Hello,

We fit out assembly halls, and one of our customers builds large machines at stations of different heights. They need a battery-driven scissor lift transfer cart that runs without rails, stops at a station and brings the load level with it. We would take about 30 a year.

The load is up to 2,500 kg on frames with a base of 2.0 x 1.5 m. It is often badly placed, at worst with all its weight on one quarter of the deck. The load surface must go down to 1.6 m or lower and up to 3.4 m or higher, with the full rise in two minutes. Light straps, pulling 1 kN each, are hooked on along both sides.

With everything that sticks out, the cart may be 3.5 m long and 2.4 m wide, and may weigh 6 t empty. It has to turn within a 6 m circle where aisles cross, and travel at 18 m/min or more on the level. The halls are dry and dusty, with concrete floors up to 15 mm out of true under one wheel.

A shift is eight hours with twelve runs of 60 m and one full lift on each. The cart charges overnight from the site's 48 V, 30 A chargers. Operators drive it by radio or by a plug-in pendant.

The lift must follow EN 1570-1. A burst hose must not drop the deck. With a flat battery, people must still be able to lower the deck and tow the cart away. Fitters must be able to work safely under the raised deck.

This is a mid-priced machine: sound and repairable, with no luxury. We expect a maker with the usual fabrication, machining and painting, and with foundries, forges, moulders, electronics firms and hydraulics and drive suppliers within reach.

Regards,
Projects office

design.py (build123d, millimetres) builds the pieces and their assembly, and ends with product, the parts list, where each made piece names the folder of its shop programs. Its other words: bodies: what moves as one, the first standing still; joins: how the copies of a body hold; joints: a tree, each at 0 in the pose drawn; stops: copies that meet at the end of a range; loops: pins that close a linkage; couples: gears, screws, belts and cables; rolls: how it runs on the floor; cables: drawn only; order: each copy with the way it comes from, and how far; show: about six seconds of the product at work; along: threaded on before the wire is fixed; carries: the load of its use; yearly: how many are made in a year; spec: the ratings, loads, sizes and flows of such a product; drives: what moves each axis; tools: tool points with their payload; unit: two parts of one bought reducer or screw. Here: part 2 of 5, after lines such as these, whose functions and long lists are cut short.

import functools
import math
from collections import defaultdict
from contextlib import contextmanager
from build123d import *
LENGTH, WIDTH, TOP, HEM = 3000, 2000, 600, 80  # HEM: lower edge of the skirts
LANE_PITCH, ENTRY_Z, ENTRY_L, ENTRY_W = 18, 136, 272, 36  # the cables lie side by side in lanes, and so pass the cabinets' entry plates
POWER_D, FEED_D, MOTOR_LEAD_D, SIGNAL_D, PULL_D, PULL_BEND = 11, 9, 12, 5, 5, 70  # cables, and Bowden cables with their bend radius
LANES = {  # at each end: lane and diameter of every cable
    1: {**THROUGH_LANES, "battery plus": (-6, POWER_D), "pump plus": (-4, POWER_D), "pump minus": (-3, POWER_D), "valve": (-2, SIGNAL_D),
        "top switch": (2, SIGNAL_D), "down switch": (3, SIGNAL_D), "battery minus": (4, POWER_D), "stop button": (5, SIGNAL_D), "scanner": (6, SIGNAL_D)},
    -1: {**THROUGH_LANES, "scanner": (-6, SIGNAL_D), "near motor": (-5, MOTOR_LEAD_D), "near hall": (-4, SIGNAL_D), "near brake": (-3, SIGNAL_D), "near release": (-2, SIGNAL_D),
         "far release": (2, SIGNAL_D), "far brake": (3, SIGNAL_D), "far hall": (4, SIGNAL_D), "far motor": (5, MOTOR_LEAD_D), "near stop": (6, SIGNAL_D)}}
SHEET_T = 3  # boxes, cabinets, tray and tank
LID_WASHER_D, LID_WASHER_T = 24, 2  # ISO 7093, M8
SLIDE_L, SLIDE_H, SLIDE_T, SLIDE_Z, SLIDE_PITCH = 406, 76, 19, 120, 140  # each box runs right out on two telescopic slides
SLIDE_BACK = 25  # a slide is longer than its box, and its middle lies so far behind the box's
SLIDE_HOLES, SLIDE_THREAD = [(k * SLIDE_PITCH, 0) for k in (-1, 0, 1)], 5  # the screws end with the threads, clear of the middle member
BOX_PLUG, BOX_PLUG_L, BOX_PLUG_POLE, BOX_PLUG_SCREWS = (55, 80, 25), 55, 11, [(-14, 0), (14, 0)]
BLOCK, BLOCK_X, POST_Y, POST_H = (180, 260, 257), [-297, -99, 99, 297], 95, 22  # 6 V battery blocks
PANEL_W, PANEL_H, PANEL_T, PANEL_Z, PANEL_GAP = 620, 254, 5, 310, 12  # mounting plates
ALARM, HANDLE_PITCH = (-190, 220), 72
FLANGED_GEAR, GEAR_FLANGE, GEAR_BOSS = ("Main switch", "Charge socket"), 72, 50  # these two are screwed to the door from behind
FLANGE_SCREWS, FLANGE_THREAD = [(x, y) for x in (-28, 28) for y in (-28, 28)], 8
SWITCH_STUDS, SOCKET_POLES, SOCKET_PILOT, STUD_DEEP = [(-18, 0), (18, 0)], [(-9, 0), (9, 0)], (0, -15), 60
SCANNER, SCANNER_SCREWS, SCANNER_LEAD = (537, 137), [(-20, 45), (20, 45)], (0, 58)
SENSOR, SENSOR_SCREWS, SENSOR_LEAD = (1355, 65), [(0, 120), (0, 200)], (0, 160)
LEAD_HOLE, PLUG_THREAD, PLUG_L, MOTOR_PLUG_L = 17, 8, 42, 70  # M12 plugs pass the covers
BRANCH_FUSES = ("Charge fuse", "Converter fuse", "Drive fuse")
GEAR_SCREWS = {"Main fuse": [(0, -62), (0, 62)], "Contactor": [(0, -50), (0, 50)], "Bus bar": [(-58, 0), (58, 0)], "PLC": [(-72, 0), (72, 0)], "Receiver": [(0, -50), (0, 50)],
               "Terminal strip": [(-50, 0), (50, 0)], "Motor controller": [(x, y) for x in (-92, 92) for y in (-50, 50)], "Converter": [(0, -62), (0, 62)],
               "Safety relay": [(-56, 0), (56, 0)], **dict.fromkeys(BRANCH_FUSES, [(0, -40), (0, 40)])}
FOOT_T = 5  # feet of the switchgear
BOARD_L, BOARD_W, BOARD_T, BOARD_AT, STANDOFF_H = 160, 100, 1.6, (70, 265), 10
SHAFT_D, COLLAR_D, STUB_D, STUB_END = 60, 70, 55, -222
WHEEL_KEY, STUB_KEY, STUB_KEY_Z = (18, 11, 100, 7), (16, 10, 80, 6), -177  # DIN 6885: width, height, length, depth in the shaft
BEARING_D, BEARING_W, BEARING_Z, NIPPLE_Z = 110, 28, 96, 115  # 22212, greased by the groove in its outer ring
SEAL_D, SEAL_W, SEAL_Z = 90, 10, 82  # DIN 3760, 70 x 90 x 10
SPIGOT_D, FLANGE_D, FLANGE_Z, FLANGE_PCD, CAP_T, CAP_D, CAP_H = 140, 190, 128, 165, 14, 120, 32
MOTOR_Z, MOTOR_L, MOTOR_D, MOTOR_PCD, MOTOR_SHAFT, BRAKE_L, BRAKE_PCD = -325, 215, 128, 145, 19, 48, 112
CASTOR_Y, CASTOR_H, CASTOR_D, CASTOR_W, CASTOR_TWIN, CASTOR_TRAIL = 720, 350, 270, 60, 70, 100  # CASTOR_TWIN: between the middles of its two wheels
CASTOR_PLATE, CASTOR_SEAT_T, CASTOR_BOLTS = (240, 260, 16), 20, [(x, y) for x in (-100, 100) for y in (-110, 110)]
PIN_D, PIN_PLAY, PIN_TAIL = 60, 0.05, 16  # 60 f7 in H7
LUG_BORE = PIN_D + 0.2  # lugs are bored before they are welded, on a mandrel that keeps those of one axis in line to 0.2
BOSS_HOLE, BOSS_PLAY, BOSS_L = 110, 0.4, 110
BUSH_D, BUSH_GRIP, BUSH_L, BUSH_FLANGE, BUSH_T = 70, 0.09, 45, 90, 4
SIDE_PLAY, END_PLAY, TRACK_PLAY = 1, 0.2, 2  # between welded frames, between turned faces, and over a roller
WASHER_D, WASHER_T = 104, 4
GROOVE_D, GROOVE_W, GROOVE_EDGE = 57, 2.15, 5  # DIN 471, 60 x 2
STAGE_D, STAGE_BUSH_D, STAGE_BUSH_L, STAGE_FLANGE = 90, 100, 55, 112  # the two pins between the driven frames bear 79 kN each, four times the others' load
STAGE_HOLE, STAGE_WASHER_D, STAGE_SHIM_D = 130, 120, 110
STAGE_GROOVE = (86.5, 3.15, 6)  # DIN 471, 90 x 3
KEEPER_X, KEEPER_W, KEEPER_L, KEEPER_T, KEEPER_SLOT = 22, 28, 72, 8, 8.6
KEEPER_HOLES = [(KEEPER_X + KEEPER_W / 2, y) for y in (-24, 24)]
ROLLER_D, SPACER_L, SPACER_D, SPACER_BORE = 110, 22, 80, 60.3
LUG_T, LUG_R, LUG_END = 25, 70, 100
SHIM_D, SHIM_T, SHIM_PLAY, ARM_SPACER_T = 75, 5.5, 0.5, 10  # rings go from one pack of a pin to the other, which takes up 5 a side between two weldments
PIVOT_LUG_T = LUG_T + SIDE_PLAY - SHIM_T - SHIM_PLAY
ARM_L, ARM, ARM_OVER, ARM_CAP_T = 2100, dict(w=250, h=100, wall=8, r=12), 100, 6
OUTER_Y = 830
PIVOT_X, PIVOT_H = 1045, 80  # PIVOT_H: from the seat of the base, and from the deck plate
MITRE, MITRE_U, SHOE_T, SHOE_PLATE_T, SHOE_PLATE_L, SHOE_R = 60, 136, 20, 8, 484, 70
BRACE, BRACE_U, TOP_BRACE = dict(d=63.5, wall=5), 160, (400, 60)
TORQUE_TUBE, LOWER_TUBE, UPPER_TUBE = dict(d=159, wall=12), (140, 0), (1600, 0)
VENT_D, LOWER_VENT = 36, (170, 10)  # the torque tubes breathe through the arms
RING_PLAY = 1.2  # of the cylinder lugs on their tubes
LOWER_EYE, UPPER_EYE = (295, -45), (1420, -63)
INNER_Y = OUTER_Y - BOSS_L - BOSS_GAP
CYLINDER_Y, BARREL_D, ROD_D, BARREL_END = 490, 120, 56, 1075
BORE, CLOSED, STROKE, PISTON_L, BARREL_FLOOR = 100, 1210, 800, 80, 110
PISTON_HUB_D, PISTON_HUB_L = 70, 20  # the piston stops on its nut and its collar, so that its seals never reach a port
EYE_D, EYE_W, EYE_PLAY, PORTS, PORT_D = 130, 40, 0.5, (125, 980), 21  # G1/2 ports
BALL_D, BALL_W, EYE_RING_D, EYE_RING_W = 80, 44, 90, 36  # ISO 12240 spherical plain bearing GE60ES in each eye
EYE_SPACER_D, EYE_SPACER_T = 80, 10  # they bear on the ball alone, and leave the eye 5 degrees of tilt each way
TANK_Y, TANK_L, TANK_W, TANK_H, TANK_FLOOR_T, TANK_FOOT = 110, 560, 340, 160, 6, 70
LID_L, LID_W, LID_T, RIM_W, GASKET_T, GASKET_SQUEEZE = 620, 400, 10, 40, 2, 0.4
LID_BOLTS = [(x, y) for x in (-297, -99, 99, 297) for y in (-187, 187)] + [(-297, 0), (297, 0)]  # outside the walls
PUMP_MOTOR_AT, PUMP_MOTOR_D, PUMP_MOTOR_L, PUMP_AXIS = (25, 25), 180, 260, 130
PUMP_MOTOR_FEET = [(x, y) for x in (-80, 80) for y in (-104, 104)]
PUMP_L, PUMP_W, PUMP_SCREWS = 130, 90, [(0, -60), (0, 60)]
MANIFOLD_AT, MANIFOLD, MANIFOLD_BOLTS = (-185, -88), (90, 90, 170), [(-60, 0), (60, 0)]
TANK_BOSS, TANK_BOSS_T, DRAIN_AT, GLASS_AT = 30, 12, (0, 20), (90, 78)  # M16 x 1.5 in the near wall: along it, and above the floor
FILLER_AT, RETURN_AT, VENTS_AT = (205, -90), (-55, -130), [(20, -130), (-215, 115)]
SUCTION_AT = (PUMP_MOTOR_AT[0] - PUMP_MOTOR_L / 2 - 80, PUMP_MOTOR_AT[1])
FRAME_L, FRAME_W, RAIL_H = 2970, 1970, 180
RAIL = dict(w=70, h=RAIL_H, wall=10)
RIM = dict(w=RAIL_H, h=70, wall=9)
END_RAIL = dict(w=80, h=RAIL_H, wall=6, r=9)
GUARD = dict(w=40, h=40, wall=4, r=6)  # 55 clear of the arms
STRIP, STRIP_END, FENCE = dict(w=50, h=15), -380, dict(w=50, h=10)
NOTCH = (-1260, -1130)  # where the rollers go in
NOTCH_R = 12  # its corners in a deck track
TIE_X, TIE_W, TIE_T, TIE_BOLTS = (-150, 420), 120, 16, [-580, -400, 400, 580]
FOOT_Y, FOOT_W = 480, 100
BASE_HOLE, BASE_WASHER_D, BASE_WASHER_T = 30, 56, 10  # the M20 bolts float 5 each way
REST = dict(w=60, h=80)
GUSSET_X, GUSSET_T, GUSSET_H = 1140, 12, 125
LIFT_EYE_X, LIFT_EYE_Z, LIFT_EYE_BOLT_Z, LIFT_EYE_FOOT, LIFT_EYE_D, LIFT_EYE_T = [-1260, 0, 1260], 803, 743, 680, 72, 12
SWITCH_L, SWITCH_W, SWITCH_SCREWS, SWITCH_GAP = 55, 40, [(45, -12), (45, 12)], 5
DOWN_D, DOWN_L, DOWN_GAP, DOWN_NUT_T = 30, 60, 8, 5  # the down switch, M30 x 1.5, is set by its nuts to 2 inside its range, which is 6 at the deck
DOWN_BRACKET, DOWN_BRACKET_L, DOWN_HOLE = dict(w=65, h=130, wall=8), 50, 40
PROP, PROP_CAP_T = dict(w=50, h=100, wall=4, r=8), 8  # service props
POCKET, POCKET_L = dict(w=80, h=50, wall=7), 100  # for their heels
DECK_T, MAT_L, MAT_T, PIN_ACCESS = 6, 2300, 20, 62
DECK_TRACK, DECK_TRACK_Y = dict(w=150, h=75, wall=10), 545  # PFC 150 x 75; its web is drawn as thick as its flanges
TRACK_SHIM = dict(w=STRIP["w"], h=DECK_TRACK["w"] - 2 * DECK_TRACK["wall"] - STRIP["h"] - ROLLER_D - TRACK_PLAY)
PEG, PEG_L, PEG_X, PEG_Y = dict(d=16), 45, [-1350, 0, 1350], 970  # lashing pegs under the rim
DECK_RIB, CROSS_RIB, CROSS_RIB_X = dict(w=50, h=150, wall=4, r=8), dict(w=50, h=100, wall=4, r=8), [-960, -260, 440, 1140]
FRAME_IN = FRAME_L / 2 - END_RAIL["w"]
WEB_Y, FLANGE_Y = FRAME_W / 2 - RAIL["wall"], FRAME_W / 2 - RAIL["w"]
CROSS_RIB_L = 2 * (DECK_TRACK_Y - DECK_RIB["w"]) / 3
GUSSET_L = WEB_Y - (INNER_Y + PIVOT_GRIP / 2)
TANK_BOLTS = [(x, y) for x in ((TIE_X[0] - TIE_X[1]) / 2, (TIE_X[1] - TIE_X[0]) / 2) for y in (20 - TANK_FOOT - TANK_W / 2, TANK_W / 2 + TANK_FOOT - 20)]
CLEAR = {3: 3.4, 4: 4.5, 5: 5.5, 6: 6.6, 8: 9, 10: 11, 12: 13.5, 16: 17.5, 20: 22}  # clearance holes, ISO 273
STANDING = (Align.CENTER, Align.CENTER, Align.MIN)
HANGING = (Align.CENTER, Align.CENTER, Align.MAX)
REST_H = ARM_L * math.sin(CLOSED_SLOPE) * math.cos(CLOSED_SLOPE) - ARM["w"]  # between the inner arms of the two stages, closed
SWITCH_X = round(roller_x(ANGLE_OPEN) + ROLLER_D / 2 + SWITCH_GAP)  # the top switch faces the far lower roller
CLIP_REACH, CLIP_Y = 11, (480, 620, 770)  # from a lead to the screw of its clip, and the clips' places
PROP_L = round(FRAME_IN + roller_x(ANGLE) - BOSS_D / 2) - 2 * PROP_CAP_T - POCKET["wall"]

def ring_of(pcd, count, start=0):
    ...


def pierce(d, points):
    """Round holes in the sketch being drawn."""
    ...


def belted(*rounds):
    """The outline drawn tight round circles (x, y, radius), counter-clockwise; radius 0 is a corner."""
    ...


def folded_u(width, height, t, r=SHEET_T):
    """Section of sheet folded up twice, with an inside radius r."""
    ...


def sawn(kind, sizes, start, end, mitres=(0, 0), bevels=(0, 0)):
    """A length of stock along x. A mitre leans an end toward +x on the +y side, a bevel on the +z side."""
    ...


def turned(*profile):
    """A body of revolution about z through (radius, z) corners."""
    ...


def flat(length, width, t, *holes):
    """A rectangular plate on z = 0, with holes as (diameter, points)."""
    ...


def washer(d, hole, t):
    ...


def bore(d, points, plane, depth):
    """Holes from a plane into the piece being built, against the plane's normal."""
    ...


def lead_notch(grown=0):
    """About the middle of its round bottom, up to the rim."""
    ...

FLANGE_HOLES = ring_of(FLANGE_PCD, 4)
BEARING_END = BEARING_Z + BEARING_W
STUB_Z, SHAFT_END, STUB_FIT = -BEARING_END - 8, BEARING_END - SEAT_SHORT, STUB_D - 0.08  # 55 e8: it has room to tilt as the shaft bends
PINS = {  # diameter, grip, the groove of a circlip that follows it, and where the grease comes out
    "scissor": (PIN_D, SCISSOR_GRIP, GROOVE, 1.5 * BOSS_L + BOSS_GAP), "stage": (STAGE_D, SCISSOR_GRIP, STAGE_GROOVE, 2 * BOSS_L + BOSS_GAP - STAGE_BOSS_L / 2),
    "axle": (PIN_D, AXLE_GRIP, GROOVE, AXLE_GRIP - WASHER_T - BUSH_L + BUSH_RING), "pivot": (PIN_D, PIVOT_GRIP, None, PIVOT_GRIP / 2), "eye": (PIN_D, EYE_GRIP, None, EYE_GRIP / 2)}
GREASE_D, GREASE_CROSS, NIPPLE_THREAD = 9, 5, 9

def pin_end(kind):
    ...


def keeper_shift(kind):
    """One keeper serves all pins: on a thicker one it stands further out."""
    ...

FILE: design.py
def pin(kind):
    d, grip, groove, grease = PINS[kind]
    r, end = (d - PIN_PLAY) / 2, pin_end(kind)
    with BuildPart() as part:
        add(turned((0, -PIN_TAIL), (r - 1, -PIN_TAIL), (r, 1 - PIN_TAIL), (r, end - 1), (r - 1, end), (0, end)))
        if groove:
            with BuildSketch(Plane.XY.offset(grip + END_PLAY)):
                Circle(d / 2)
                Circle(groove[0] / 2, mode=Mode.SUBTRACT)
            extrude(amount=groove[1], mode=Mode.SUBTRACT)
        with Locations((KEEPER_X + keeper_shift(kind), 0, 0)):  # the keeper's slot
            Box(d, d, KEEPER_SLOT, align=(Align.MIN, Align.CENTER, Align.MAX), mode=Mode.SUBTRACT)
        bore(10, [(0, 0)], Plane.XY.offset(end), NIPPLE_THREAD)
        bore(GREASE_D, [(0, 0)], Plane.XY.offset(end), end + PIN_TAIL if kind == "axle" else end - grease + 4)
        bore(GREASE_CROSS, [(0, grease)], Plane.YZ.offset(d / 2), d / 2)
        if kind == "axle":  # its far end lies in the track, so it is plugged there and greased from the tail
            bore(10, [(0, 0)], Plane.XY.offset(NIPPLE_THREAD - PIN_TAIL), NIPPLE_THREAD)
    return part.part


def make_scissor_pin():
    return pin("scissor")


def make_stage_pin():
    return pin("stage")


def make_roller_axle():
    return pin("axle")


def make_pivot_pin():
    return pin("pivot")


def make_cylinder_pin():
    return pin("eye")


def make_keeper():
    with BuildPart() as keeper:
        with BuildSketch():
            with Locations((KEEPER_X + KEEPER_W / 2, 0)):
                RectangleRounded(KEEPER_W, KEEPER_L, 6)
            pierce(CLEAR[8], KEEPER_HOLES)
        extrude(amount=KEEPER_T)
    return keeper.part


def make_thrust_washer():
    return washer(WASHER_D, PIN_D + 0.5, WASHER_T)


def make_stage_washer():
    return washer(STAGE_WASHER_D, STAGE_D + 0.5, WASHER_T)


def make_eye_spacer():
    return washer(EYE_SPACER_D, PIN_D + 0.5, EYE_SPACER_T)


def make_arm_spacer():
    return washer(BUSH_FLANGE, PIN_D + 0.5, ARM_SPACER_T)


def make_roller_spacer():
    return turned((SPACER_BORE / 2, 0), (SPACER_D / 2, 0), (SPACER_D / 2, SPACER_L), (SPACER_BORE / 2, SPACER_L))


def make_roller():
    r, out = BUSH_D / 2, ROLLER_D / 2
    return turned((r + 1, 0), (out - 2, 0), (out, 2), (out, BUSH_L - 2), (out - 2, BUSH_L), (r + 1, BUSH_L), (r, BUSH_L - 1), (r, 1))


# ---- Arms: x is u, y is v
SHOE_FACE = MITRE_U * math.cos(math.radians(MITRE)) - SHOE_PLATE_T  # from the pin to the shoe plate


def arm_tube(end_hole, *vents):
    with BuildPart() as tube:
        add(sawn("box", ARM, MITRE_U, ARM_L + ARM_OVER, mitres=(-MITRE, 0)))
        for d, points in ((BOSS_HOLE, [(ARM_L / 2, 0)]), (end_hole, [(ARM_L, 0)]), (VENT_D, vents)):
            bore(d, points, Plane.XY.offset(ARM["h"] / 2), ARM["h"])
    return tube.part


def make_arm():
    return arm_tube(BOSS_HOLE)


def make_lower_outer_arm():
    return arm_tube(STAGE_HOLE, LOWER_VENT)


def make_upper_inner_arm():
    return arm_tube(STAGE_HOLE, UPPER_TUBE)


def make_arm_cap():
    with BuildPart() as cap:
        with BuildSketch():
            RectangleRounded(ARM["w"] - ARM["wall"], ARM["h"] - ARM["wall"], ARM["r"] - ARM["wall"] / 2)
        extrude(amount=ARM_CAP_T)
    return cap.part


SHOE_SHIFT = MITRE_U * math.sin(math.radians(MITRE))  # the middle of the mitre, sideways from the pin


def make_shoe_plate():
    return flat(SHOE_PLATE_L, ARM["h"], SHOE_PLATE_T)


def make_shoe_cheek():
    """x runs from the pin square to the shoe plate."""
    with BuildPart() as cheek:
        with BuildSketch():
            add(belted((0, 0, SHOE_R), *[(SHOE_FACE + a, -SHOE_SHIFT + b * (SHOE_PLATE_L / 2 - 30), 0) for a, b in ((-8, -1), (0, -1), (0, 1), (-8, 1))]))
            pierce(BOSS_HOLE, [(0, 0)])
        extrude(amount=SHOE_T)
    return cheek.part


def make_brace():
    return sawn("tube", BRACE, ARM["h"] / 2 - INNER_Y, INNER_Y - ARM["h"] / 2)


def make_lower_torque_tube():
    return sawn("tube", TORQUE_TUBE, ARM["h"] / 2 - OUTER_Y, OUTER_Y - ARM["h"] / 2)


def make_upper_torque_tube():
    return sawn("tube", TORQUE_TUBE, ARM["h"] / 2 - INNER_Y, INNER_Y - ARM["h"] / 2)


def cylinder_lug(reach, ring, ear):
    """The pin is at the origin, the torque tube on +x; the ring slides on freely, and is pushed against the tube to be welded."""
    with BuildPart() as lug:
        with BuildSketch():
            add(belted((0, 0, ear), (reach, 0, ring)))
            pierce(LUG_BORE, [(0, 0)])
            pierce(TORQUE_TUBE["d"] + RING_PLAY, [(reach + RING_PLAY / 2 - 0.05, 0)])
            pierce(8, KEEPER_HOLES)
        extrude(amount=LUG_T)
    return lug.part


def make_lower_cylinder_lug():
    return cylinder_lug(math.dist(LOWER_EYE, LOWER_TUBE), 93, 58)


def make_upper_cylinder_lug():
    return cylinder_lug(math.dist(UPPER_EYE, UPPER_TUBE), 100, 62)


# ---- Lift base and deck
def base_rail(*switch_holes):
    """An angle whose corner is the base's lower outer edge; with the guard rail it makes the roller's channel."""
    with BuildPart() as rail:
        add(sawn("angle", RAIL, -FRAME_L / 2, FRAME_L / 2, mitres=(45, -45)))
        bore(8, [(x, LIFT_EYE_BOLT_Z - TOP) for x in LIFT_EYE_X], Plane.XZ, RAIL["wall"])
        bore(5, switch_holes, Plane.XZ, RAIL["wall"])
    return rail.part


SWITCH_HOLES = [(-SWITCH_X - a, PIVOT_H + b) for a, b in SWITCH_SCREWS]


def make_near_base_rail():
    return base_rail()


def make_far_base_rail():
    return base_rail(*SWITCH_HOLES)


END_RAIL_L = FRAME_W - END_RAIL["w"]
GUARD_END = FRAME_L / 2 - RAIL["wall"] - GUARD["w"] / 2


def make_end_rail():
    return sawn("box", END_RAIL, -END_RAIL_L / 2, END_RAIL_L / 2, mitres=(45, -45))


def make_guard_rail():
    return sawn("box", GUARD, NOTCH[1], GUARD_END, mitres=(0, -45))


def make_guard_stub():
    return sawn("box", GUARD, -GUARD_END, NOTCH[0], mitres=(45, 0))


GUARD_CAP_T = 4


def make_guard_cap():
    with BuildPart() as cap:
        with BuildSketch():
            RectangleRounded(GUARD["w"] - 2 * GUARD["wall"] - 0.2, GUARD["h"] - 2 * GUARD["wall"] - 0.2, GUARD["r"] - GUARD["wall"])
        extrude(amount=GUARD_CAP_T)
    return cap.part


def make_wear_strip():
    return sawn("rect", STRIP, NOTCH[1], STRIP_END)


def make_base_tie():
    return flat(TIE_W, 2 * FLANGE_Y, TIE_T, (BASE_HOLE, [(0, y) for y in TIE_BOLTS]), (10, [(0, TANK_Y + y) for _, y in TANK_BOLTS[:2]]))


def make_base_foot():
    return flat(TIE_W, FOOT_W, TIE_T, (BASE_HOLE, [(0, 0)]))


def make_base_washer():
    return washer(BASE_WASHER_D, CLEAR[20], BASE_WASHER_T)


def make_service_prop():
    """For work under the deck it is laid between its pocket on the end rail and an outer arm's roller boss, between the shoe's cheeks, and the lift is let down onto it."""
    return sawn("box", PROP, -PROP_L / 2, PROP_L / 2)


def make_prop_cap():
    with BuildPart() as cap:
        with BuildSketch():
            RectangleRounded(PROP["w"] - PROP["wall"], PROP["h"] - PROP["wall"], PROP["r"] - PROP["wall"] / 2)
        extrude(amount=PROP_CAP_T)
    return cap.part


def make_prop_pocket():
    return sawn("channel", POCKET, 0, POCKET_L)


def make_prop_fence():
    return sawn("rect", FENCE, FOOT_W / 2 - FOOT_Y, FOOT_Y - FOOT_W / 2)


def make_inner_rest():
    """The upper stage closes onto it, from centre pin to centre pin, so that the base bears the weight alone and nothing prises it."""
    return sawn("rect", REST, 0, REST_H)


def make_switch_bracket():
    with BuildPart() as bracket:
        add(sawn("angle", DOWN_BRACKET, -DOWN_BRACKET_L / 2, DOWN_BRACKET_L / 2))
        bore(DOWN_D + 1, [(0, DOWN_HOLE)], Plane.XY.offset(DOWN_BRACKET["wall"]), DOWN_BRACKET["wall"])
    return bracket.part


def make_pivot_lug():
    """The pin is at the origin, and the edge at -y sits on the chassis or under the deck plate."""
    reach = FRAME_IN - PIVOT_X
    with BuildPart() as lug:
        with BuildSketch():
            add(belted((0, 0, LUG_R), (-LUG_R - 20, -PIVOT_H, 0), (reach, -PIVOT_H, 0), (reach, LUG_END - PIVOT_H, 0), (GUSSET_X - PIVOT_X + 30, LUG_R, 0)))
            pierce(LUG_BORE, [(0, 0)])
            pierce(8, KEEPER_HOLES)
        extrude(amount=PIVOT_LUG_T)
    return lug.part


def make_gusset():
    return flat(GUSSET_L, GUSSET_H, GUSSET_T)


def make_lifting_eye():
    with BuildPart() as eye:
        with BuildSketch():
            Circle(LIFT_EYE_D / 2)
            RectangleRounded(50, LIFT_EYE_Z - LIFT_EYE_FOOT, 8, align=(Align.CENTER, Align.MAX))
            pierce(40, [(0, 0)])
            pierce(CLEAR[8], [(0, LIFT_EYE_BOLT_Z - LIFT_EYE_Z)])
        extrude(amount=LIFT_EYE_T)
    return eye.part


def make_deck_plate():
    return flat(FRAME_L, FRAME_W, DECK_T)


def make_deck_mat():
    return flat(MAT_L, FRAME_W, MAT_T)


def deck_rim(hand):
    """A channel with its back on z = 0; the hole lets the pivot pin and the grease gun in."""
    with BuildPart() as rim:
        add(sawn("channel", RIM, -FRAME_L / 2, FRAME_L / 2, bevels=(45, -45)))
        bore(PIN_ACCESS, [(PIVOT_X, hand * (RAIL_H / 2 - PIVOT_H))], Plane.XY.offset(RIM["wall"]), RIM["wall"])
    return rim.part


def make_near_deck_rim():
    return deck_rim(-1)


def make_far_deck_rim():
    return deck_rim(1)


def make_deck_peg():
    return sawn("round", PEG, 0, PEG_L)


def deck_track(hand):
    """A channel with its back on z = 0. The roller enters by a notch in the lower flange; web and upper flange run on to the end rail."""
    with BuildPart() as track:
        add(sawn("channel", DECK_TRACK, -FRAME_IN, FRAME_IN))
        with BuildSketch(Plane.XZ):
            with Locations((sum(NOTCH) / 2, DECK_TRACK["wall"])):
                RectangleRounded(NOTCH[1] - NOTCH[0], DECK_TRACK["h"] + NOTCH_R, NOTCH_R, align=(Align.CENTER, Align.MIN))
        extrude(amount=DECK_TRACK["w"] / 2, dir=(0, hand, 0), mode=Mode.SUBTRACT)
    return track.part


def make_deck_track():
    return deck_track(-1)


def make_far_deck_track():
    return deck_track(1)


def make_track_shim():
    """It lies under the roller; its thickness is picked by gauge, to suit the channel as rolled and welded."""
    return sawn("rect", TRACK_SHIM, NOTCH[1], STRIP_END)


def make_deck_rib():
    return sawn("box", DECK_RIB, -FRAME_IN, FRAME_IN)


def make_cross_rib():
    return sawn("box", CROSS_RIB, -CROSS_RIB_L / 2, CROSS_RIB_L / 2)


# ---- Oil tank: 27 litres stand 145 deep, and 78 deep with the deck up
def make_tank_floor():
    return flat(LID_L, TANK_W + 2 * TANK_FOOT, TANK_FLOOR_T, (CLEAR[10], TANK_BOLTS))


def tank_wall(*ports):
    with BuildPart() as wall:
        extrude(Plane.XZ * folded_u(TANK_L, TANK_W / 2, SHEET_T), amount=TANK_H / 2, both=True)
        bore(18, [(x, TANK_H / 2 - z) for x, z in ports], Plane.XY.offset(SHEET_T), SHEET_T)
    return wall.part


def make_tank_wall():
    return tank_wall()


def make_tank_front():
    """With the drain, and the sight glass in which the oil stands while the deck is up."""
    return tank_wall(DRAIN_AT, GLASS_AT)


def make_tank_boss():
    return flat(TANK_BOSS, TANK_BOSS, TANK_BOSS_T, (16, [(0, 0)]))


def tank_frame(t, hole):
    with BuildPart() as frame:
        with BuildSketch():
            RectangleRounded(LID_L, LID_W, 8)
            RectangleRounded(LID_L - 2 * RIM_W, LID_W - 2 * RIM_W, 8, mode=Mode.SUBTRACT)
            pierce(hole, LID_BOLTS)
        extrude(amount=t)
    return frame.part


def make_tank_rim():
    return tank_frame(LID_T, 8)


def make_tank_gasket():
    return tank_frame(GASKET_T, CLEAR[8])


def make_tank_lid():
    with BuildPart() as lid:
        with BuildSketch():
            RectangleRounded(LID_L, LID_W, 8)
            pierce(CLEAR[8], LID_BOLTS)
            pierce(12, VENTS_AT)  # M12 x 1.5
            pierce(22, [SUCTION_AT, RETURN_AT, FILLER_AT])  # M22 x 1.5
        extrude(amount=LID_T)
    return lid.part


# ---- Standard parts
def make_hex_bolt(d, length):
    flats, head = {8: (13, 5.3), 10: (16, 6.4), 16: (24, 10), 20: (30, 12.5)}[d]
    with BuildPart() as bolt:
        with BuildSketch():
            RegularPolygon(flats / 2, 6, major_radius=False)
        extrude(amount=head)
        Cylinder(d / 2, length, align=HANGING)
    return bolt.part


def socket_screw(d, length, *head):
    with BuildPart() as screw:
        add(turned((0, -length), (d / 2, -length), (d / 2, 0), *head, (0, head[-1][1])))
        with BuildSketch(Plane.XY.offset(head[-1][1])):
            RegularPolygon(0.32 * d, 6, major_radius=False)
        extrude(amount=-0.55 * head[-1][1], mode=Mode.SUBTRACT)
    return screw.part


def make_cap_screw(d, length):
    r = {5: 4.25, 6: 5, 8: 6.5, 12: 9}[d]
    return socket_screw(d, length, (r, 0), (r, d))


def make_button_screw(d, length):
    r, h = {3: 2.85, 5: 4.75, 6: 5.25, 8: 7}[d], 0.55 * d
    return socket_screw(d, length, (r, 0), (r, 0.15 * h), (0.8 * r, 0.65 * h), (0.45 * r, h))


def hexagon(flats, z, height):
    """A hexagon added to the piece being built."""
    with BuildSketch() as outline:
        RegularPolygon(flats / 2, 6, major_radius=False)
    extrude(Plane.XY.offset(z) * outline.sketch, amount=height)


def block(length, width, z0, z1, at=(0, 0), mode=Mode.ADD):
    with Locations((*at, z0)):
        Box(length, width, z1 - z0, align=STANDING, mode=mode)


def post(d, z0, z1, *points, mode=Mode.ADD):
    with Locations(*[(x, y, z0) for x, y in points or [(0, 0)]]):
        Cylinder(d / 2, z1 - z0, align=STANDING, mode=mode)


def make_standoff():
    with BuildPart() as standoff:
        hexagon(5.5, 0, STANDOFF_H)
        post(3, -6, 0)
        post(3, STANDOFF_H - 7, STANDOFF_H, mode=Mode.SUBTRACT)
    return standoff.part


def make_lid_washer():
    return washer(LID_WASHER_D, 8.4, LID_WASHER_T)


def make_panel_spacer():
    return turned((4.2, 0), (8, 0), (8, PANEL_GAP), (4.2, PANEL_GAP))


def thin_nut(d, flats, t):
    with BuildPart() as nut:
        hexagon(flats, 0, t)
        post(d, 0, t, mode=Mode.SUBTRACT)
    return nut.part


def make_panel_nut():
    return thin_nut(22, 27, 5)


def make_switch_nut():
    return thin_nut(DOWN_D, 36, DOWN_NUT_T)


def make_shim_pack():
    return washer(SHIM_D, PIN_D + 0.2, SHIM_T)


def make_stage_shim_pack():
    return washer(STAGE_SHIM_D, STAGE_D + 0.2, SHIM_T)


def circlip(groove_d, t, back, lug, eye):
    """Back and lug are its widths, outward from the groove; it tapers toward the lugs, so that it stays round as it is opened."""
    inner, across, taper = groove_d / 2, 3.15 + eye, 0.3 * back
    with BuildPart() as ring:
        with BuildSketch():
            with Locations((0, taper)):
                Circle(inner + back - taper)
            with Locations((-across, -0.6 * inner), (across, -0.6 * inner)):
                Rectangle(2 * eye, inner, align=(Align.CENTER, Align.MAX))
            Circle(inner + lug, mode=Mode.INTERSECT)
            Circle(inner, mode=Mode.SUBTRACT)
            Rectangle(6.3, groove_d, align=(Align.CENTER, Align.MAX), mode=Mode.SUBTRACT)
            pierce(eye, [(x, -inner - 0.6 * lug) for x in (-across, across)])
        extrude(amount=t)
    return ring.part


def make_circlip():
    return circlip(GROOVE_D, 2, 5.8, 7.4, 2.5)


def make_stage_circlip():
    return circlip(STAGE_GROOVE[0], 3, 8.2, 8.8, 3.5)


def make_grease_nipple():
    with BuildPart() as nipple:
        add(turned((1, -5.5), (5, -5.5), (5, 0), (3.5, 3), (2.4, 6), (3.25, 7.5), (3.25, 8.5), (2, 10.5), (1, 10.5)))
        hexagon(11, 0, 3)
    return nipple.part


def make_key(width, height, length, _):
    with BuildPart() as key:
        with BuildSketch():
            SlotOverall(length, width)
        extrude(amount=height)
    return key.part


def make_grease_plug():
    with BuildPart() as plug:
        post(10, -8, 0)
        with BuildSketch():
            RegularPolygon(2.5, 6, major_radius=False)
        extrude(amount=-4, mode=Mode.SUBTRACT)
    return plug.part


def make_lead_clip():
    with BuildPart() as clip:
        block(CLIP_REACH + 2, 12, 0, 2, (CLIP_REACH / 2 - 5, 0))
        block(9, 12, 0, 7.5, (CLIP_REACH, 0))
        block(5, 12, 0, 5.5, (CLIP_REACH, 0), Mode.SUBTRACT)
        post(CLEAR[5], 0, 2, mode=Mode.SUBTRACT)
    return clip.part


def make_edge_strip():
    """It lines the notch of a battery box, whose wall lies under z = 0."""
    with BuildPart() as strip:
        for z, t, lip in ((0, 1.5, 4), (-SHEET_T, SHEET_T, 0), (-SHEET_T - 1.5, 1.5, 4)):
            with BuildSketch(Plane.XY.offset(z)):
                add(lead_notch(lip))
                add(lead_notch(-2), mode=Mode.SUBTRACT)
            extrude(amount=t)
    return strip.part


def cable_entry(end):
    """It snaps into the cabinet's back from inside; its membranes stay shut but where a cable is pushed through."""
    with BuildPart() as entry:
        for z, t, lip in ((0, 2.2, 3), (-SHEET_T, SHEET_T, 0), (-SHEET_T - 2.2, 2.2, 2)):
            with BuildSketch(Plane.XY.offset(z)):
                RectangleRounded(ENTRY_L + 2 * lip, ENTRY_W + 2 * lip, 6 + lip)
                for k, d in LANES[end].values():
                    pierce(d, [(end * k * LANE_PITCH, 0)])
            extrude(amount=t)
    return entry.part


def make_control_entry():
    return cable_entry(1)


def make_drive_entry():
    return cable_entry(-1)


def make_sensor_plug():
    lead = SIGNAL_D / 2
    return turned((lead, -PLUG_THREAD), (6, -PLUG_THREAD), (6, 0), (7.5, 0), (7.5, 12), (7, 12), (7, PLUG_L - 12), (4.5, PLUG_L), (lead, PLUG_L))


def make_motor_plug():
    lead = MOTOR_LEAD_D / 2
    return turned((lead, -PLUG_THREAD), (16, -PLUG_THREAD), (16, 0), (20, 0), (20, 22), (17, 22), (17, MOTOR_PLUG_L - 18), (11, MOTOR_PLUG_L), (lead, MOTOR_PLUG_L))


def make_slide_rail():
    """The fixed member; its back is at z = SLIDE_T. The middle member runs between it and the runner; that, the balls and the stops are not drawn"""
    with BuildPart() as rail:
        block(SLIDE_L, SLIDE_H, 1.5, SLIDE_T, (SLIDE_BACK, 0))
        block(SLIDE_L, SLIDE_H - 12, 4.3, SLIDE_T / 2, (SLIDE_BACK, 0), Mode.SUBTRACT)
        block(SLIDE_L, SLIDE_H - 24, 1.5, SLIDE_T - SLIDE_THREAD, (SLIDE_BACK, 0), Mode.SUBTRACT)
        post(6, 0, SLIDE_T, *SLIDE_HOLES, mode=Mode.SUBTRACT)
    return rail.part


def make_slide_runner():
    with BuildPart() as runner:
        block(SLIDE_L, SLIDE_H - 25, 0, 4.4, (SLIDE_BACK, 0))
        block(SLIDE_L, SLIDE_H - 12.1, 4.4, SLIDE_T / 2 - 0.1, (SLIDE_BACK, 0))
        block(SLIDE_L, SLIDE_H - 32, SLIDE_THREAD, SLIDE_T, (SLIDE_BACK, 0), Mode.SUBTRACT)
        post(6, 0, SLIDE_T, *SLIDE_HOLES, mode=Mode.SUBTRACT)
    return runner.part


def make_shaft_seal():
    r, h = COLLAR_D / 2, (SEAL_D - COLLAR_D) / 2
    shell = [(0.93, 0), (1, 0.1), (1, 0.9), (0.93, 1), (0.76, 1), (0.72, 0.95), (0.72, 0.28)]
    lip = [(0.3, 0.28), (0.25, 0.42), (0.38, 0.6), (0.38, 0.88), (0.23, 0.95), (0, 0.72), (0.205, 0.28), (0.22, 0)]
    return turned(*[(r + a * h, b * SEAL_W) for a, b in shell + lip])


RACE_R = 49  # the outer ring's spherical race


def make_bearing_inner_ring():
    with BuildPart() as ring:  # with its two rows of rollers
        with Locations((0, 0, BEARING_W / 2)):
            Sphere(RACE_R - 0.04)
            Cylinder(RACE_R, BEARING_W - 4, mode=Mode.INTERSECT)
        post(73, 0, BEARING_W)
        post(SHAFT_D, 0, BEARING_W, mode=Mode.SUBTRACT)
    return ring.part


def make_bearing_outer_ring():
    with BuildPart() as ring:
        post(BEARING_D, 0, BEARING_W)
        with Locations((0, 0, BEARING_W / 2)):
            Sphere(RACE_R, mode=Mode.SUBTRACT)
    return ring.part


# ---- Bought drive units, in the wheel's coordinates
MOTOR_END, MOTOR_HOLES, BRAKE_HOLES = MOTOR_Z - MOTOR_L, ring_of(MOTOR_PCD, 4, 45), ring_of(BRAKE_PCD, 3, 30)
CARRIER_D, CARRIER_Z = 85, (-210, -265)

MOTOR_BOX, MOTOR_BOX_TOP = (70, MOTOR_Z - 150, MOTOR_Z - 35), 100  # the terminal box: width, from, to
MOTOR_SOCKETS = {"motor": (32, MOTOR_Z - 62), "hall": (12, MOTOR_Z - 105), "brake": (12, MOTOR_Z - 133)}  # on its lid: thread and place
RELEASE_AT = (0, 120, MOTOR_END - BRAKE_L - 12)  # where the brake's release cable begins
RELEASE_SWITCH, RELEASE_SWITCH_AT = (30, 36, 16), (0, 76, MOTOR_END - BRAKE_L + 14)  # the lever presses it as it frees the brake


def keyed_bore(d, width, depth, z0, z1):
    post(d, z0, z1, mode=Mode.SUBTRACT)
    block(d / 2 + depth, width, z0, z1, ((d / 2 + depth) / 2, 0), Mode.SUBTRACT)


def make_reducer_case():
    with BuildPart() as case:
        add(turned((BEARING_D / 2 - 5, -BEARING_END - 0.1), (BEARING_D / 2 - 0.05, -BEARING_END - 0.1), (BEARING_D / 2 - 0.05, -FLANGE_Z), (FLANGE_D / 2, -FLANGE_Z), (FLANGE_D / 2, -FLANGE_Z - CAP_T), (70, -FLANGE_Z - CAP_T),
                   (70, MOTOR_Z + 60), (62, MOTOR_Z + 50), (62, MOTOR_Z), (20.05, MOTOR_Z), (20.05, CARRIER_Z[1] - 20), (56, CARRIER_Z[1] - 20), (56, CARRIER_Z[0] + 0.2),
                   (CARRIER_D / 2 + 0.05, CARRIER_Z[0] + 0.2), (CARRIER_D / 2 + 0.05, STUB_Z - 2), (BEARING_D / 2 - 5, STUB_Z - 2)))
        with BuildSketch(Plane.XY.offset(MOTOR_Z)):
            RectangleRounded(130, 130, 14)
            pierce(100, [(0, 0)])
            pierce(8, MOTOR_HOLES)
        extrude(amount=16)
        bore(CLEAR[12], FLANGE_HOLES, Plane.XY.offset(-FLANGE_Z), CAP_T)
        post(110, MOTOR_Z, MOTOR_Z + 4, mode=Mode.SUBTRACT)  # the motor's pilot
    return case.part


def make_reducer_output():
    with BuildPart() as carrier:
        post(CARRIER_D, CARRIER_Z[0], STUB_Z)
        post(110, CARRIER_Z[1], CARRIER_Z[0])
        keyed_bore(STUB_D, STUB_KEY[0], 4.3, STUB_END - 2, STUB_Z)
        add(turned((0, STUB_Z - 1), (STUB_D / 2, STUB_Z - 1), (STUB_D / 2 + 1, STUB_Z), (0, STUB_Z)), mode=Mode.SUBTRACT)
    return carrier.part


def make_reducer_input():
    with BuildPart() as sun:
        post(40, MOTOR_Z + 5, CARRIER_Z[1] - 19)
        post(100, CARRIER_Z[1] - 19.8, CARRIER_Z[1] - 0.2)
        keyed_bore(MOTOR_SHAFT, 6, 2.8, MOTOR_Z + 5, MOTOR_Z + 42)
    return sun.part


def make_motor_stator():
    with BuildPart() as stator:
        post(MOTOR_D, MOTOR_END, MOTOR_Z)
        with BuildSketch(Plane.XY.offset(MOTOR_Z)):
            RectangleRounded(130, 130, 14)
            pierce(CLEAR[8], MOTOR_HOLES)
        extrude(amount=-12)
        post(109.9, MOTOR_Z, MOTOR_Z + 3.5)
        block(MOTOR_BOX[0], 56, *MOTOR_BOX[1:], (0, MOTOR_BOX_TOP - 28))
        for d, z in MOTOR_SOCKETS.values():
            bore(d, [(0, 0)], Plane((0, MOTOR_BOX_TOP, z), z_dir=(0, 1, 0)), PLUG_THREAD + 1)
        post(67, MOTOR_END + 30, MOTOR_Z - 30, mode=Mode.SUBTRACT)
        post(25.06, MOTOR_END, MOTOR_Z + 3.5, mode=Mode.SUBTRACT)
        post(6, MOTOR_END, MOTOR_END + 14, *BRAKE_HOLES, mode=Mode.SUBTRACT)
    return stator.part


def make_motor_rotor():
    with BuildPart() as rotor:
        post(66, MOTOR_END + 30.1, MOTOR_Z - 30.1)  # magnets
        post(25, MOTOR_END, MOTOR_Z + 3)
        post(MOTOR_SHAFT - 0.02, MOTOR_END - 24, MOTOR_Z + 40)
        for z0, z1 in ((MOTOR_Z + 8, MOTOR_Z + 36), (MOTOR_END - 22, MOTOR_END - 2)):  # its two keys
            block(6, 6, z0, z1, (MOTOR_SHAFT / 2 - 0.5, 0))
    return rotor.part


def make_brake_body():
    with BuildPart() as body:
        post(MOTOR_D, MOTOR_END - BRAKE_L, MOTOR_END)
        lever = (0, RELEASE_AT[1] - 25)
        block(14, 70, MOTOR_END - 22, MOTOR_END - 14, lever)  # the hand release
        block(24, 70, MOTOR_END - BRAKE_L, MOTOR_END - BRAKE_L + 6, lever)  # the abutment of its cable
        post(10, RELEASE_AT[2], MOTOR_END - 22, RELEASE_AT[:2])
        with Locations(RELEASE_SWITCH_AT):
            Box(*RELEASE_SWITCH)
        post(6, RELEASE_SWITCH_AT[2], MOTOR_END - 22.5, RELEASE_SWITCH_AT[:2])  # its plunger
        post(97, MOTOR_END - 9.2, MOTOR_END, mode=Mode.SUBTRACT)
        post(36, MOTOR_END - BRAKE_L, MOTOR_END, mode=Mode.SUBTRACT)
        post(CLEAR[6], MOTOR_END - BRAKE_L, MOTOR_END, *BRAKE_HOLES, mode=Mode.SUBTRACT)
    return body.part


def make_brake_disc():
    with BuildPart() as disc:
        post(95, MOTOR_END - 9.1, MOTOR_END - 0.1)
        post(32, MOTOR_END - 22, MOTOR_END - 0.1)
        keyed_bore(MOTOR_SHAFT, 6, 2.8, MOTOR_END - 22, MOTOR_END)
    return disc.part


# ---- Bought castor, hanging from z = 0
CASTOR_AXLE = (-CASTOR_TRAIL, 0, CASTOR_D / 2 - CASTOR_H)


def make_castor_plate():
    t = CASTOR_PLATE[2]
    with BuildPart() as plate:
        with BuildSketch():
            RectangleRounded(*CASTOR_PLATE[:2], 15)
            pierce(CLEAR[16], CASTOR_BOLTS)
        extrude(amount=-t)
        add(turned((0, -t), (85, -t), (85, -t - 16), (25, -t - 16), (25, -t - 46.2), (40, -t - 46.2), (40, -t - 56), (0, -t - 56)))  # thrust race, kingpin and its nut
    return plate.part


def make_castor_fork():
    top, (x, _, z) = -CASTOR_PLATE[2] - 16.1, CASTOR_AXLE
    with BuildPart() as fork:
        post(200, top - 30, top)
        for y in (-CASTOR_TWIN, CASTOR_TWIN + 16):
            extrude(Plane.XZ.offset(-y) * belted((x, z, 40), (60, top - 30, 0), (60, top - 10, 0), (-60, top - 10, 0), (-110, top - 60, 0)), amount=16)
        with Locations(Location(CASTOR_AXLE, (90, 0, 0))):
            Cylinder(17.5, 2 * CASTOR_TWIN + 56)
        with Locations(*[Location((x, k * CASTOR_TWIN, z), (90, 0, 0)) for k in (-1, 0, 1)]):  # thrust washers
            Cylinder(24, 2)
        post(50.1, top - 30, top, mode=Mode.SUBTRACT)
    return fork.part


def make_castor_wheel():
    r, w = CASTOR_D / 2, CASTOR_W / 2
    hub = CASTOR_TWIN / 2 - 1.1
    half = [(17.55, hub), (45, hub), (50, 12), (r - 40, 12), (r - 35, w), (r - 5, w), (r, w - 5)]
    return turned(*half, *[(a, -b) for a, b in reversed(half)])


# ---- Bought hydraulics
def cylinder_eye(x, way):
    """With the outer ring of its spherical bearing."""
    with BuildPart() as eye:
        extrude(Plane.XZ * belted((x, 0, EYE_D / 2), (x + way * 70, -way * 32, 0), (x + way * 70, way * 32, 0)), amount=EYE_W / 2, both=True)
        with Locations(Location((x, 0, 0), (90, 0, 0))):
            Sphere(BALL_D / 2, mode=Mode.SUBTRACT)
        with Locations(*[Location((x, s * EYE_RING_W / 2, 0), (-90 * s, 0, 0)) for s in (-1, 1)]):
            Cylinder(EYE_RING_D / 2, EYE_W, align=STANDING, mode=Mode.SUBTRACT)
    return eye.part


def make_eye_ball():
    """The bearing's inner ring: it stays with the pin, whose grease passes by its groove and two holes to the sphere."""
    with BuildPart() as ball:
        Sphere(BALL_D / 2 - 0.04)
        Cylinder(BALL_D / 2, BALL_W, mode=Mode.INTERSECT)
        Cylinder(PIN_D / 2, BALL_W, mode=Mode.SUBTRACT)
        Cylinder(PIN_D / 2 + 1, 6, mode=Mode.SUBTRACT)
        Cylinder(2, BALL_D, rotation=(90, 0, 0), mode=Mode.SUBTRACT)
    return ball.part


def along_x(d, x0, x1, mode=Mode.ADD):
    with Locations(Location((x0, 0, 0), (0, 90, 0))):
        Cylinder(d / 2, x1 - x0, align=STANDING, mode=mode)


PORT_TOP = BARREL_D / 2 + 14


def make_cylinder_barrel():
    """The base eye is at the origin, the rod points to +x, and the ports face +z."""
    with BuildPart() as barrel:
        along_x(BARREL_D, 68, BARREL_END)
        along_x(BARREL_D + 10, BARREL_END - 50, BARREL_END)  # the gland
        chamfer(barrel.edges().filter_by(GeomType.CIRCLE).group_by(Axis.X)[-1], 4)
        add(cylinder_eye(0, 1))
        post(36, 0, PORT_TOP, *[(x, 0) for x in PORTS])
        post(PORT_D, PORT_TOP - 16, PORT_TOP, *[(x, 0) for x in PORTS], mode=Mode.SUBTRACT)
        post(8, 0, PORT_TOP, *[(x, 0) for x in PORTS], mode=Mode.SUBTRACT)
        along_x(BORE, BARREL_FLOOR, BARREL_FLOOR + PISTON_L + STROKE, Mode.SUBTRACT)
        along_x(ROD_D + 0.1, BARREL_FLOOR, BARREL_END, Mode.SUBTRACT)
    return barrel.part


def make_cylinder_rod():
    """As it lies in the closed barrel."""
    with BuildPart() as rod:
        along_x(PISTON_HUB_D, BARREL_FLOOR, BARREL_FLOOR + PISTON_L)
        along_x(BORE - 0.1, BARREL_FLOOR + PISTON_HUB_L, BARREL_FLOOR + PISTON_L - PISTON_HUB_L)
        along_x(ROD_D, BARREL_FLOOR, CLOSED - 62)
        add(cylinder_eye(CLOSED, -1))
    return rod.part


def fitting(thread, screwed, flats, body, tail, tail_l, passage):
    """A straight fitting: thread down from z = 0, hexagon, and the hose's end."""
    with BuildPart() as part:
        post(thread, -screwed, 0)
        hexagon(flats, 0, body)
        post(tail, body, body + tail_l)
        post(passage, -screwed, body + tail_l, mode=Mode.SUBTRACT)
    return part.part


def make_burst_valve():
    return fitting(PORT_D, 14, 27, 26, 20, 14, 8)


def make_vent_adaptor():
    return fitting(PORT_D, 14, 24, 8, 11, 8, 5)


def make_vent_fitting():
    return fitting(12, 8, 17, 8, 11, 12, 5)


def make_power_gland():
    return fitting(20, 10, 24, 5, 23, 20, 11)


def make_signal_gland():
    return fitting(12, 8, 15, 4, 14, 16, 5)


def make_return_pipe():
    with BuildPart() as pipe:
        add(fitting(22, LID_T, 27, 10, 16, 15, 12))
        post(18, -150, -LID_T)
        post(12, -150, 0, mode=Mode.SUBTRACT)
    return pipe.part


def make_suction_strainer():
    """It screws into the lid from below, and its spigot stands out above for the hose."""
    with BuildPart() as strainer:
        post(22, 0, LID_T + 2)
        post(19, LID_T + 2, LID_T + 25)
        hexagon(30, -10, 10)
        post(22, -130, -10)
        post(90, -162, -130)  # the basket, low enough to stay under the oil
        post(14, -155, LID_T + 25, mode=Mode.SUBTRACT)
    return strainer.part


def make_drain_plug():
    return socket_screw(16, 12, (10.5, 0), (10.5, 3))


def make_sight_glass():
    with BuildPart() as glass:
        post(16, -8, 0)
        hexagon(22, 0, 7)
        post(11, -8, 5, mode=Mode.SUBTRACT)
    return glass.part


def make_filler_cap():
    with BuildPart() as cap:
        add(turned((6, -LID_T), (11, -LID_T), (11, 0), (16, 0), (16, 25), (30, 25), (30, 58), (24, 66), (0, 66), (0, 50), (6, 50)))
    return cap.part


PUMP_STUDS = [(PUMP_MOTOR_L / 2 + 15, y, PUMP_AXIS - 68) for y in (-22, 22)]


def make_pump_motor():
    """It stands on z = 0, with the pump's flange toward -x."""
    half, r = PUMP_MOTOR_L / 2, PUMP_MOTOR_D / 2
    with BuildPart() as motor:
        with BuildSketch(Plane.YZ.offset(-half)):
            with Locations((0, PUMP_AXIS)):
                Circle(r - 8)
                with PolarLocations(r - 6, 24):  # cooling ribs
                    Rectangle(12, 6)
        extrude(amount=PUMP_MOTOR_L)
        with Locations(*[Location((x, 0, PUMP_AXIS), (0, 90, 0)) for x in (-half, half - 60)]):  # end shield and fan cowl
            Cylinder(r + 1, 60, align=STANDING)
        block(200, 236, 0, 12)
        block(180, 90, 12, PUMP_AXIS - r + 25)
        block(80, 70, PUMP_AXIS + r - 20, PUMP_AXIS + r + 14, (-20, 0))  # brush cover
        with Locations(*[Location(at, (0, 90, 0)) for at in PUMP_STUDS]):
            Cylinder(7, 20, align=HANGING)
        post(CLEAR[10], 0, 12, *PUMP_MOTOR_FEET, mode=Mode.SUBTRACT)
        face = Plane((-half, 0, PUMP_AXIS), x_dir=(0, -1, 0), z_dir=(-1, 0, 0))
        bore(8, PUMP_SCREWS, face, 20)
        bore(50, [(0, 0)], face, 8)
    return motor.part


def make_gear_pump():
    """Its flange lies on z = 0; the inlet faces -y and the outlet +y."""
    with BuildPart() as pump:
        with BuildSketch():
            SlotOverall(150, 70, rotation=90)
            pierce(CLEAR[8], PUMP_SCREWS)
        extrude(amount=14)
        with BuildSketch():
            RectangleRounded(PUMP_W, PUMP_W, 20)
        extrude(amount=PUMP_L)
        post(49.9, -6, 0)
        with Locations(Location((0, 0, 80), (90, 0, 0))):
            Cylinder(13, PUMP_W + 10)
    return pump.part


TANK_PORT, HAND_VALVE = (MANIFOLD[0] / 2 + 10, -25, 100), (-MANIFOLD[0] / 2 - 40, -22, 60)
VALVE_AT, VALVE_TOP, LIFT_PORTS, FEED_AT = (18, 15), 270, [(-MANIFOLD[0] / 2 - 30, y, 140) for y in (-22, 22)], (-24, -22)


def make_manifold():
    """With its relief, check and flow control cartridges, the solenoid lowering valve, the hand lowering valve and a gauge."""
    length, width, height = MANIFOLD
    with BuildPart() as manifold:
        block(length + 56, width, 0, 12)
        block(length, width, 0, height)
        post(30, height, height + 25, VALVE_AT)
        post(48, height + 25, VALVE_TOP - 18, VALVE_AT)
        post(22, height, VALVE_TOP, VALVE_AT)
        block(30, 28, height + 45, height + 75, (VALVE_AT[0] + 35, VALVE_AT[1]))  # the coil's plug
        post(24, height, height + 10, FEED_AT)
        with Locations(*[Location(at, (0, 90, 0)) for at in LIFT_PORTS]):
            Cylinder(12, 30, align=STANDING)
        with Locations(Location(HAND_VALVE, (0, 90, 0))):
            Cylinder(10, 40, align=STANDING)
        for d, out, (x, z) in ((24, 35, (-20, 50)), (24, 28, (20, 50)), (16, 14, (0, 120))):
            with Locations(Location((x, -width / 2, z), (90, 0, 0))):
                Cylinder(d / 2, out, align=STANDING)
        with Locations(Location((0, -width / 2 - 12, 120), (90, 0, 0))):
            Cylinder(31.5, 24, align=STANDING)
        post(CLEAR[10], 0, 12, *MANIFOLD_BOLTS, mode=Mode.SUBTRACT)
        with Locations(Location(TANK_PORT, (0, 90, 0))):
            Cylinder(12, 10, align=HANGING)
    return manifold.part


# ---- Bought electrics
def make_battery_block():
    with BuildPart() as battery:
        with BuildSketch():
            RectangleRounded(*BLOCK[:2], 10)
        extrude(amount=BLOCK[2])
        post(18, BLOCK[2], BLOCK[2] + POST_H, (0, -POST_Y), (0, POST_Y))
        post(28, BLOCK[2], BLOCK[2] + 8, *[(x, 50) for x in (-55, 0, 55)])  # cell caps
    return battery.part


def make_battery_socket():
    """The leads come in at -y, and the plug at +y."""
    width, length, height = BOX_PLUG
    with BuildPart() as socket:
        block(width, length, 0, height)
        block(width - 8, 25, 4, height - 4, (0, length / 2 - 12.5), Mode.SUBTRACT)
        post(CLEAR[5], 0, height, *BOX_PLUG_SCREWS, mode=Mode.SUBTRACT)
    return socket.part


def make_battery_plug():
    width, length, height = BOX_PLUG
    with BuildPart() as plug:
        block(width, BOX_PLUG_L, 0, height, (0, (length + BOX_PLUG_L) / 2))
        block(width - 8, 24, 4, height - 4, (0, length / 2 - 12))
    return plug.part


TERMINALS = {  # where the leads land on the switchgear
    "Main fuse": [(0, -32, 45), (0, 32, 45)], "Contactor": [(-18, 15, 100), (18, 15, 100), (0, -26, 92)], "Bus bar": [(x, 0, 40) for x in (-36, -12, 12, 36)],
    "Converter": [(-25, -40, 52), (-10, -40, 52), (15, -40, 52), (30, -40, 52)], "PLC": [(x, -37, 48) for x in range(-50, 51, 20)] + [(50, 37, 48), (30, 37, 48)],
    "Receiver": [(-20, -30, 44), (10, -30, 44), (26, 30, 50)], "Safety relay": [(x, y, 70) for y in (-14, 14) for x in range(-40, 41, 20)],
    "Terminal strip": [(x, y, 38) for y in (-13, 13) for x in range(-35, 36, 14)], "Motor controller": [(-60, -42, 70), (-25, -42, 70), (40, -42, 70), (-20, 42, 66), (20, 42, 66)],
    **dict.fromkeys(BRANCH_FUSES, [(0, -18, 30), (0, 18, 30)])}


def footed(name, length, width, stud):
    """The foot and the terminals of the unit being built."""
    block(length, width, 0, FOOT_T)
    post(CLEAR[5], 0, FOOT_T, *GEAR_SCREWS[name], mode=Mode.SUBTRACT)
    for x, y, z in TERMINALS[name]:
        post(stud, FOOT_T, z, (x, y))


def make_main_fuse():
    with BuildPart() as fuse:
        block(36, 100, 0, 24)
        block(22, 80, 24, 32)
        footed("Main fuse", 36, 140, 12)
    return fuse.part


def make_branch_fuse():
    with BuildPart() as fuse:
        block(26, 62, 0, 20)
        footed("Drive fuse", 26, 92, 9)
    return fuse.part


def make_contactor():
    with BuildPart() as contactor:
        post(56, 0, 55)
        block(60, 70, 55, 85)
        footed("Contactor", 40, 116, 12)
    return contactor.part


def make_bus_bar():
    with BuildPart() as bar:
        block(100, 26, 0, 24)
        footed("Bus bar", 132, 30, 12)
    return bar.part


def make_converter():
    with BuildPart() as converter:
        block(86, 104, 0, 36)
        for x in range(-40, 41, 10):
            block(3, 72, 36, 48, (x, 14))
        footed("Converter", 60, 140, 8)
    return converter.part


def make_plc():
    with BuildPart() as plc:
        block(125, 90, 0, 42)
        block(125, 56, 42, 62)
        footed("PLC", 160, 40, 8)
    return plc.part


def make_receiver():
    with BuildPart() as receiver:
        block(75, 84, 0, 38)
        footed("Receiver", 40, 114, 10)
    return receiver.part


def make_safety_relay():
    with BuildPart() as relay:
        block(100, 45, 0, 64)
        footed("Safety relay", 124, 30, 8)
    return relay.part


def make_terminal_strip():
    with BuildPart() as strip:
        block(84, 42, 0, 34)
        footed("Terminal strip", 114, 30, 8)
    return strip.part


def make_motor_controller():
    with BuildPart() as controller:
        block(165, 120, 0, 55)
        footed("Motor controller", 200, 120, 14)
    return controller.part


DEVICE_DEEP = 45


def panel_device(*head):
    """Its head stands on the panel's face at z = 0; an M22 x 1.5 neck and the contacts lie behind."""
    return turned((0, -DEVICE_DEEP), (10, -DEVICE_DEEP), (10, -14), (11, -14), (11, 0), *head, (0, head[-1][1]))


def make_alarm():
    return panel_device((38, 0), (38, 16), (36, 28), (30, 39), (21, 47), (10, 51))


def make_stop_button():
    return panel_device((15, 0), (15, 11), (9, 11), (9, 20), (20, 20), (20, 31), (15, 37), (6, 39))


def make_reset_button():
    return panel_device((15, 0), (15, 10), (12, 10), (12, 12))


def make_pull_handle():
    with BuildPart() as pull:
        add(panel_device((15, 0), (15, 6), (5, 6), (5, 30)))
        with BuildSketch(Plane.XY.offset(30)):
            SlotOverall(70, 18)
        extrude(amount=14)
    return pull.part


def make_aerial():
    """The whip stands off the door, and rises past the lift's base."""
    with BuildPart() as aerial:
        add(panel_device((16, 0), (16, 10), (12, 14), (12, 52)))
        with Locations(Location((0, 0, 40), (-90, 0, 0))):
            Cone(7, 3, 340, align=STANDING)
    return aerial.part


def door_flange(deep):
    """The square flange of the unit being built: it lies against the back of the door at z = 0, with four M5 threads."""
    with BuildSketch() as outline:
        RectangleRounded(GEAR_FLANGE, GEAR_FLANGE, 6)
    extrude(outline.sketch, amount=-deep)
    post(5, -FLANGE_THREAD, 0, *FLANGE_SCREWS, mode=Mode.SUBTRACT)


def make_main_switch():
    with BuildPart() as switch:
        door_flange(38)
        add(turned((0, 0), (GEAR_BOSS / 2, 0), (GEAR_BOSS / 2, 12), (18, 16), (18, 24), (0, 24)))
        block(48, 14, 16, 40)  # the handle
        post(18, -46, -38, *SWITCH_STUDS)
        post(10, -STUD_DEEP, -46, *SWITCH_STUDS)
        block(3, 50, -STUD_DEEP, -38)  # a barrier between the two lugs
    return switch.part


def make_charge_display():
    return panel_device((28, 0), (28, 10), (25, 14))


def make_pendant_socket():
    return panel_device((15, 0), (15, 4), (12, 4), (12, 18))


def make_charge_socket():
    with BuildPart() as socket:
        door_flange(FLANGE_THREAD)
        post(GEAR_BOSS, -45, 32)
        post(GEAR_BOSS - 4, 32, 40)  # its cap
        post(9, -STUD_DEEP, -45, *SOCKET_POLES)
        post(7, -STUD_DEEP, -45, SOCKET_PILOT)
    return socket.part


def make_door_handle():
    with BuildPart() as handle:
        with BuildSketch(Plane.YZ) as bow:
            Rectangle(HANDLE_PITCH + 14, 28, align=(Align.CENTER, Align.MIN))
            Rectangle(HANDLE_PITCH - 14, 19, align=(Align.CENTER, Align.MIN), mode=Mode.SUBTRACT)
            fillet(bow.vertices().group_by(Axis.Y)[-1], 10)
        extrude(amount=7, both=True)
        post(5, 0, 12, (0, -HANDLE_PITCH / 2), (0, HANDLE_PITCH / 2), mode=Mode.SUBTRACT)
    return handle.part


def make_scanner_base():
    """Its back lies on z = 0, and y is up from its foot."""
    with BuildPart() as base:
        block(60, 34, 0, 60, (0, 17))
        fillet(base.edges().filter_by(Axis.Y).group_by(Axis.Z)[-1], 12)
        block(60, 70, 0, 10, (0, 35))
        post(5, 0, 8, *SCANNER_SCREWS, mode=Mode.SUBTRACT)
        post(12, 0, PLUG_THREAD + 1, SCANNER_LEAD, mode=Mode.SUBTRACT)
    return base.part


def make_scanner_hood():
    with BuildPart() as hood:
        with Locations(Location((0, 34, 36), (-90, 0, 0))):
            Cone(24, 26, 52, align=STANDING)
    return hood.part


def make_corner_sensor():
    """Its back lies on z = 0, and y is up from its foot."""
    with BuildPart() as sensor:
        extrude(belted((0, 22, 22), (30, 70, 0), (22, 217, 8), (-22, 217, 8), (-30, 70, 0)), amount=42)
        chamfer(sensor.edges().group_by(Axis.Z)[-1], 6)
        post(30, 42, 46, (0, 195))  # the sound head
        block(12, 140, 37, 42, (0, 100), Mode.SUBTRACT)  # the flute down its face
        post(5, 0, 13, *SENSOR_SCREWS, mode=Mode.SUBTRACT)
        post(12, 0, PLUG_THREAD + 1, SENSOR_LEAD, mode=Mode.SUBTRACT)
    return sensor.part


def make_limit_switch():
    """Its sensing face is at x = 0."""
    with BuildPart() as switch:
        block(SWITCH_L, SWITCH_W, 0, SWITCH_W, (SWITCH_L / 2, 0))
        post(CLEAR[5], 0, SWITCH_W, *SWITCH_SCREWS, mode=Mode.SUBTRACT)
        post(10, SWITCH_W - 4, SWITCH_W, *SWITCH_SCREWS, mode=Mode.SUBTRACT)
        bore(12, [(0, SWITCH_W / 2)], Plane.YZ.offset(SWITCH_L), PLUG_THREAD + 1)
    return switch.part


def make_down_switch():
    """Its sensing face is at z = 0."""
    with BuildPart() as switch:
        post(DOWN_D, -DOWN_L, 0)
        post(12, -DOWN_L, PLUG_THREAD + 1 - DOWN_L, mode=Mode.SUBTRACT)
    return switch.part


# ---- Layout: each put() places copies, joins them, and is a step of the order of assembly
PLACES, BODIES, JOINS, ORDER = defaultdict(list), defaultdict(list, frame=[]), [], []
BENCH = [(ORDER, "frame")]
X, Y, Z = Vector(1, 0, 0), Vector(0, 1, 0), Vector(0, 0, 1)
FLIP = Rot(180, 0, 0)
SIDES = {-1: "near", 1: "far"}


def xyz(v):
    return [round(c, 5) + 0.0 for c in v]


def frame(origin, z=Z, x=X):
    return Plane(origin, x_dir=x, z_dir=z).location


def point(at, *local):
    return (at * Pos(*local)).position


def way_of(at, *local):
    return point(at, *local) - at.position


def placed(piece, at, body=None, **joins):
    PLACES[piece].append(at)
    name = f"{piece}-{len(PLACES[piece])}"
    BODIES[body or BENCH[-1][1]].append(name)
    JOINS.extend([name, other, how] for how, others in joins.items() for other in ([others] if isinstance(others, str) else others))
    return name


def step(names, come=Z, travel=100, path=None):
    BENCH[-1][0].append({"put": names, "path": path} if path else {"put": names, "from": xyz(come), "travel": travel})
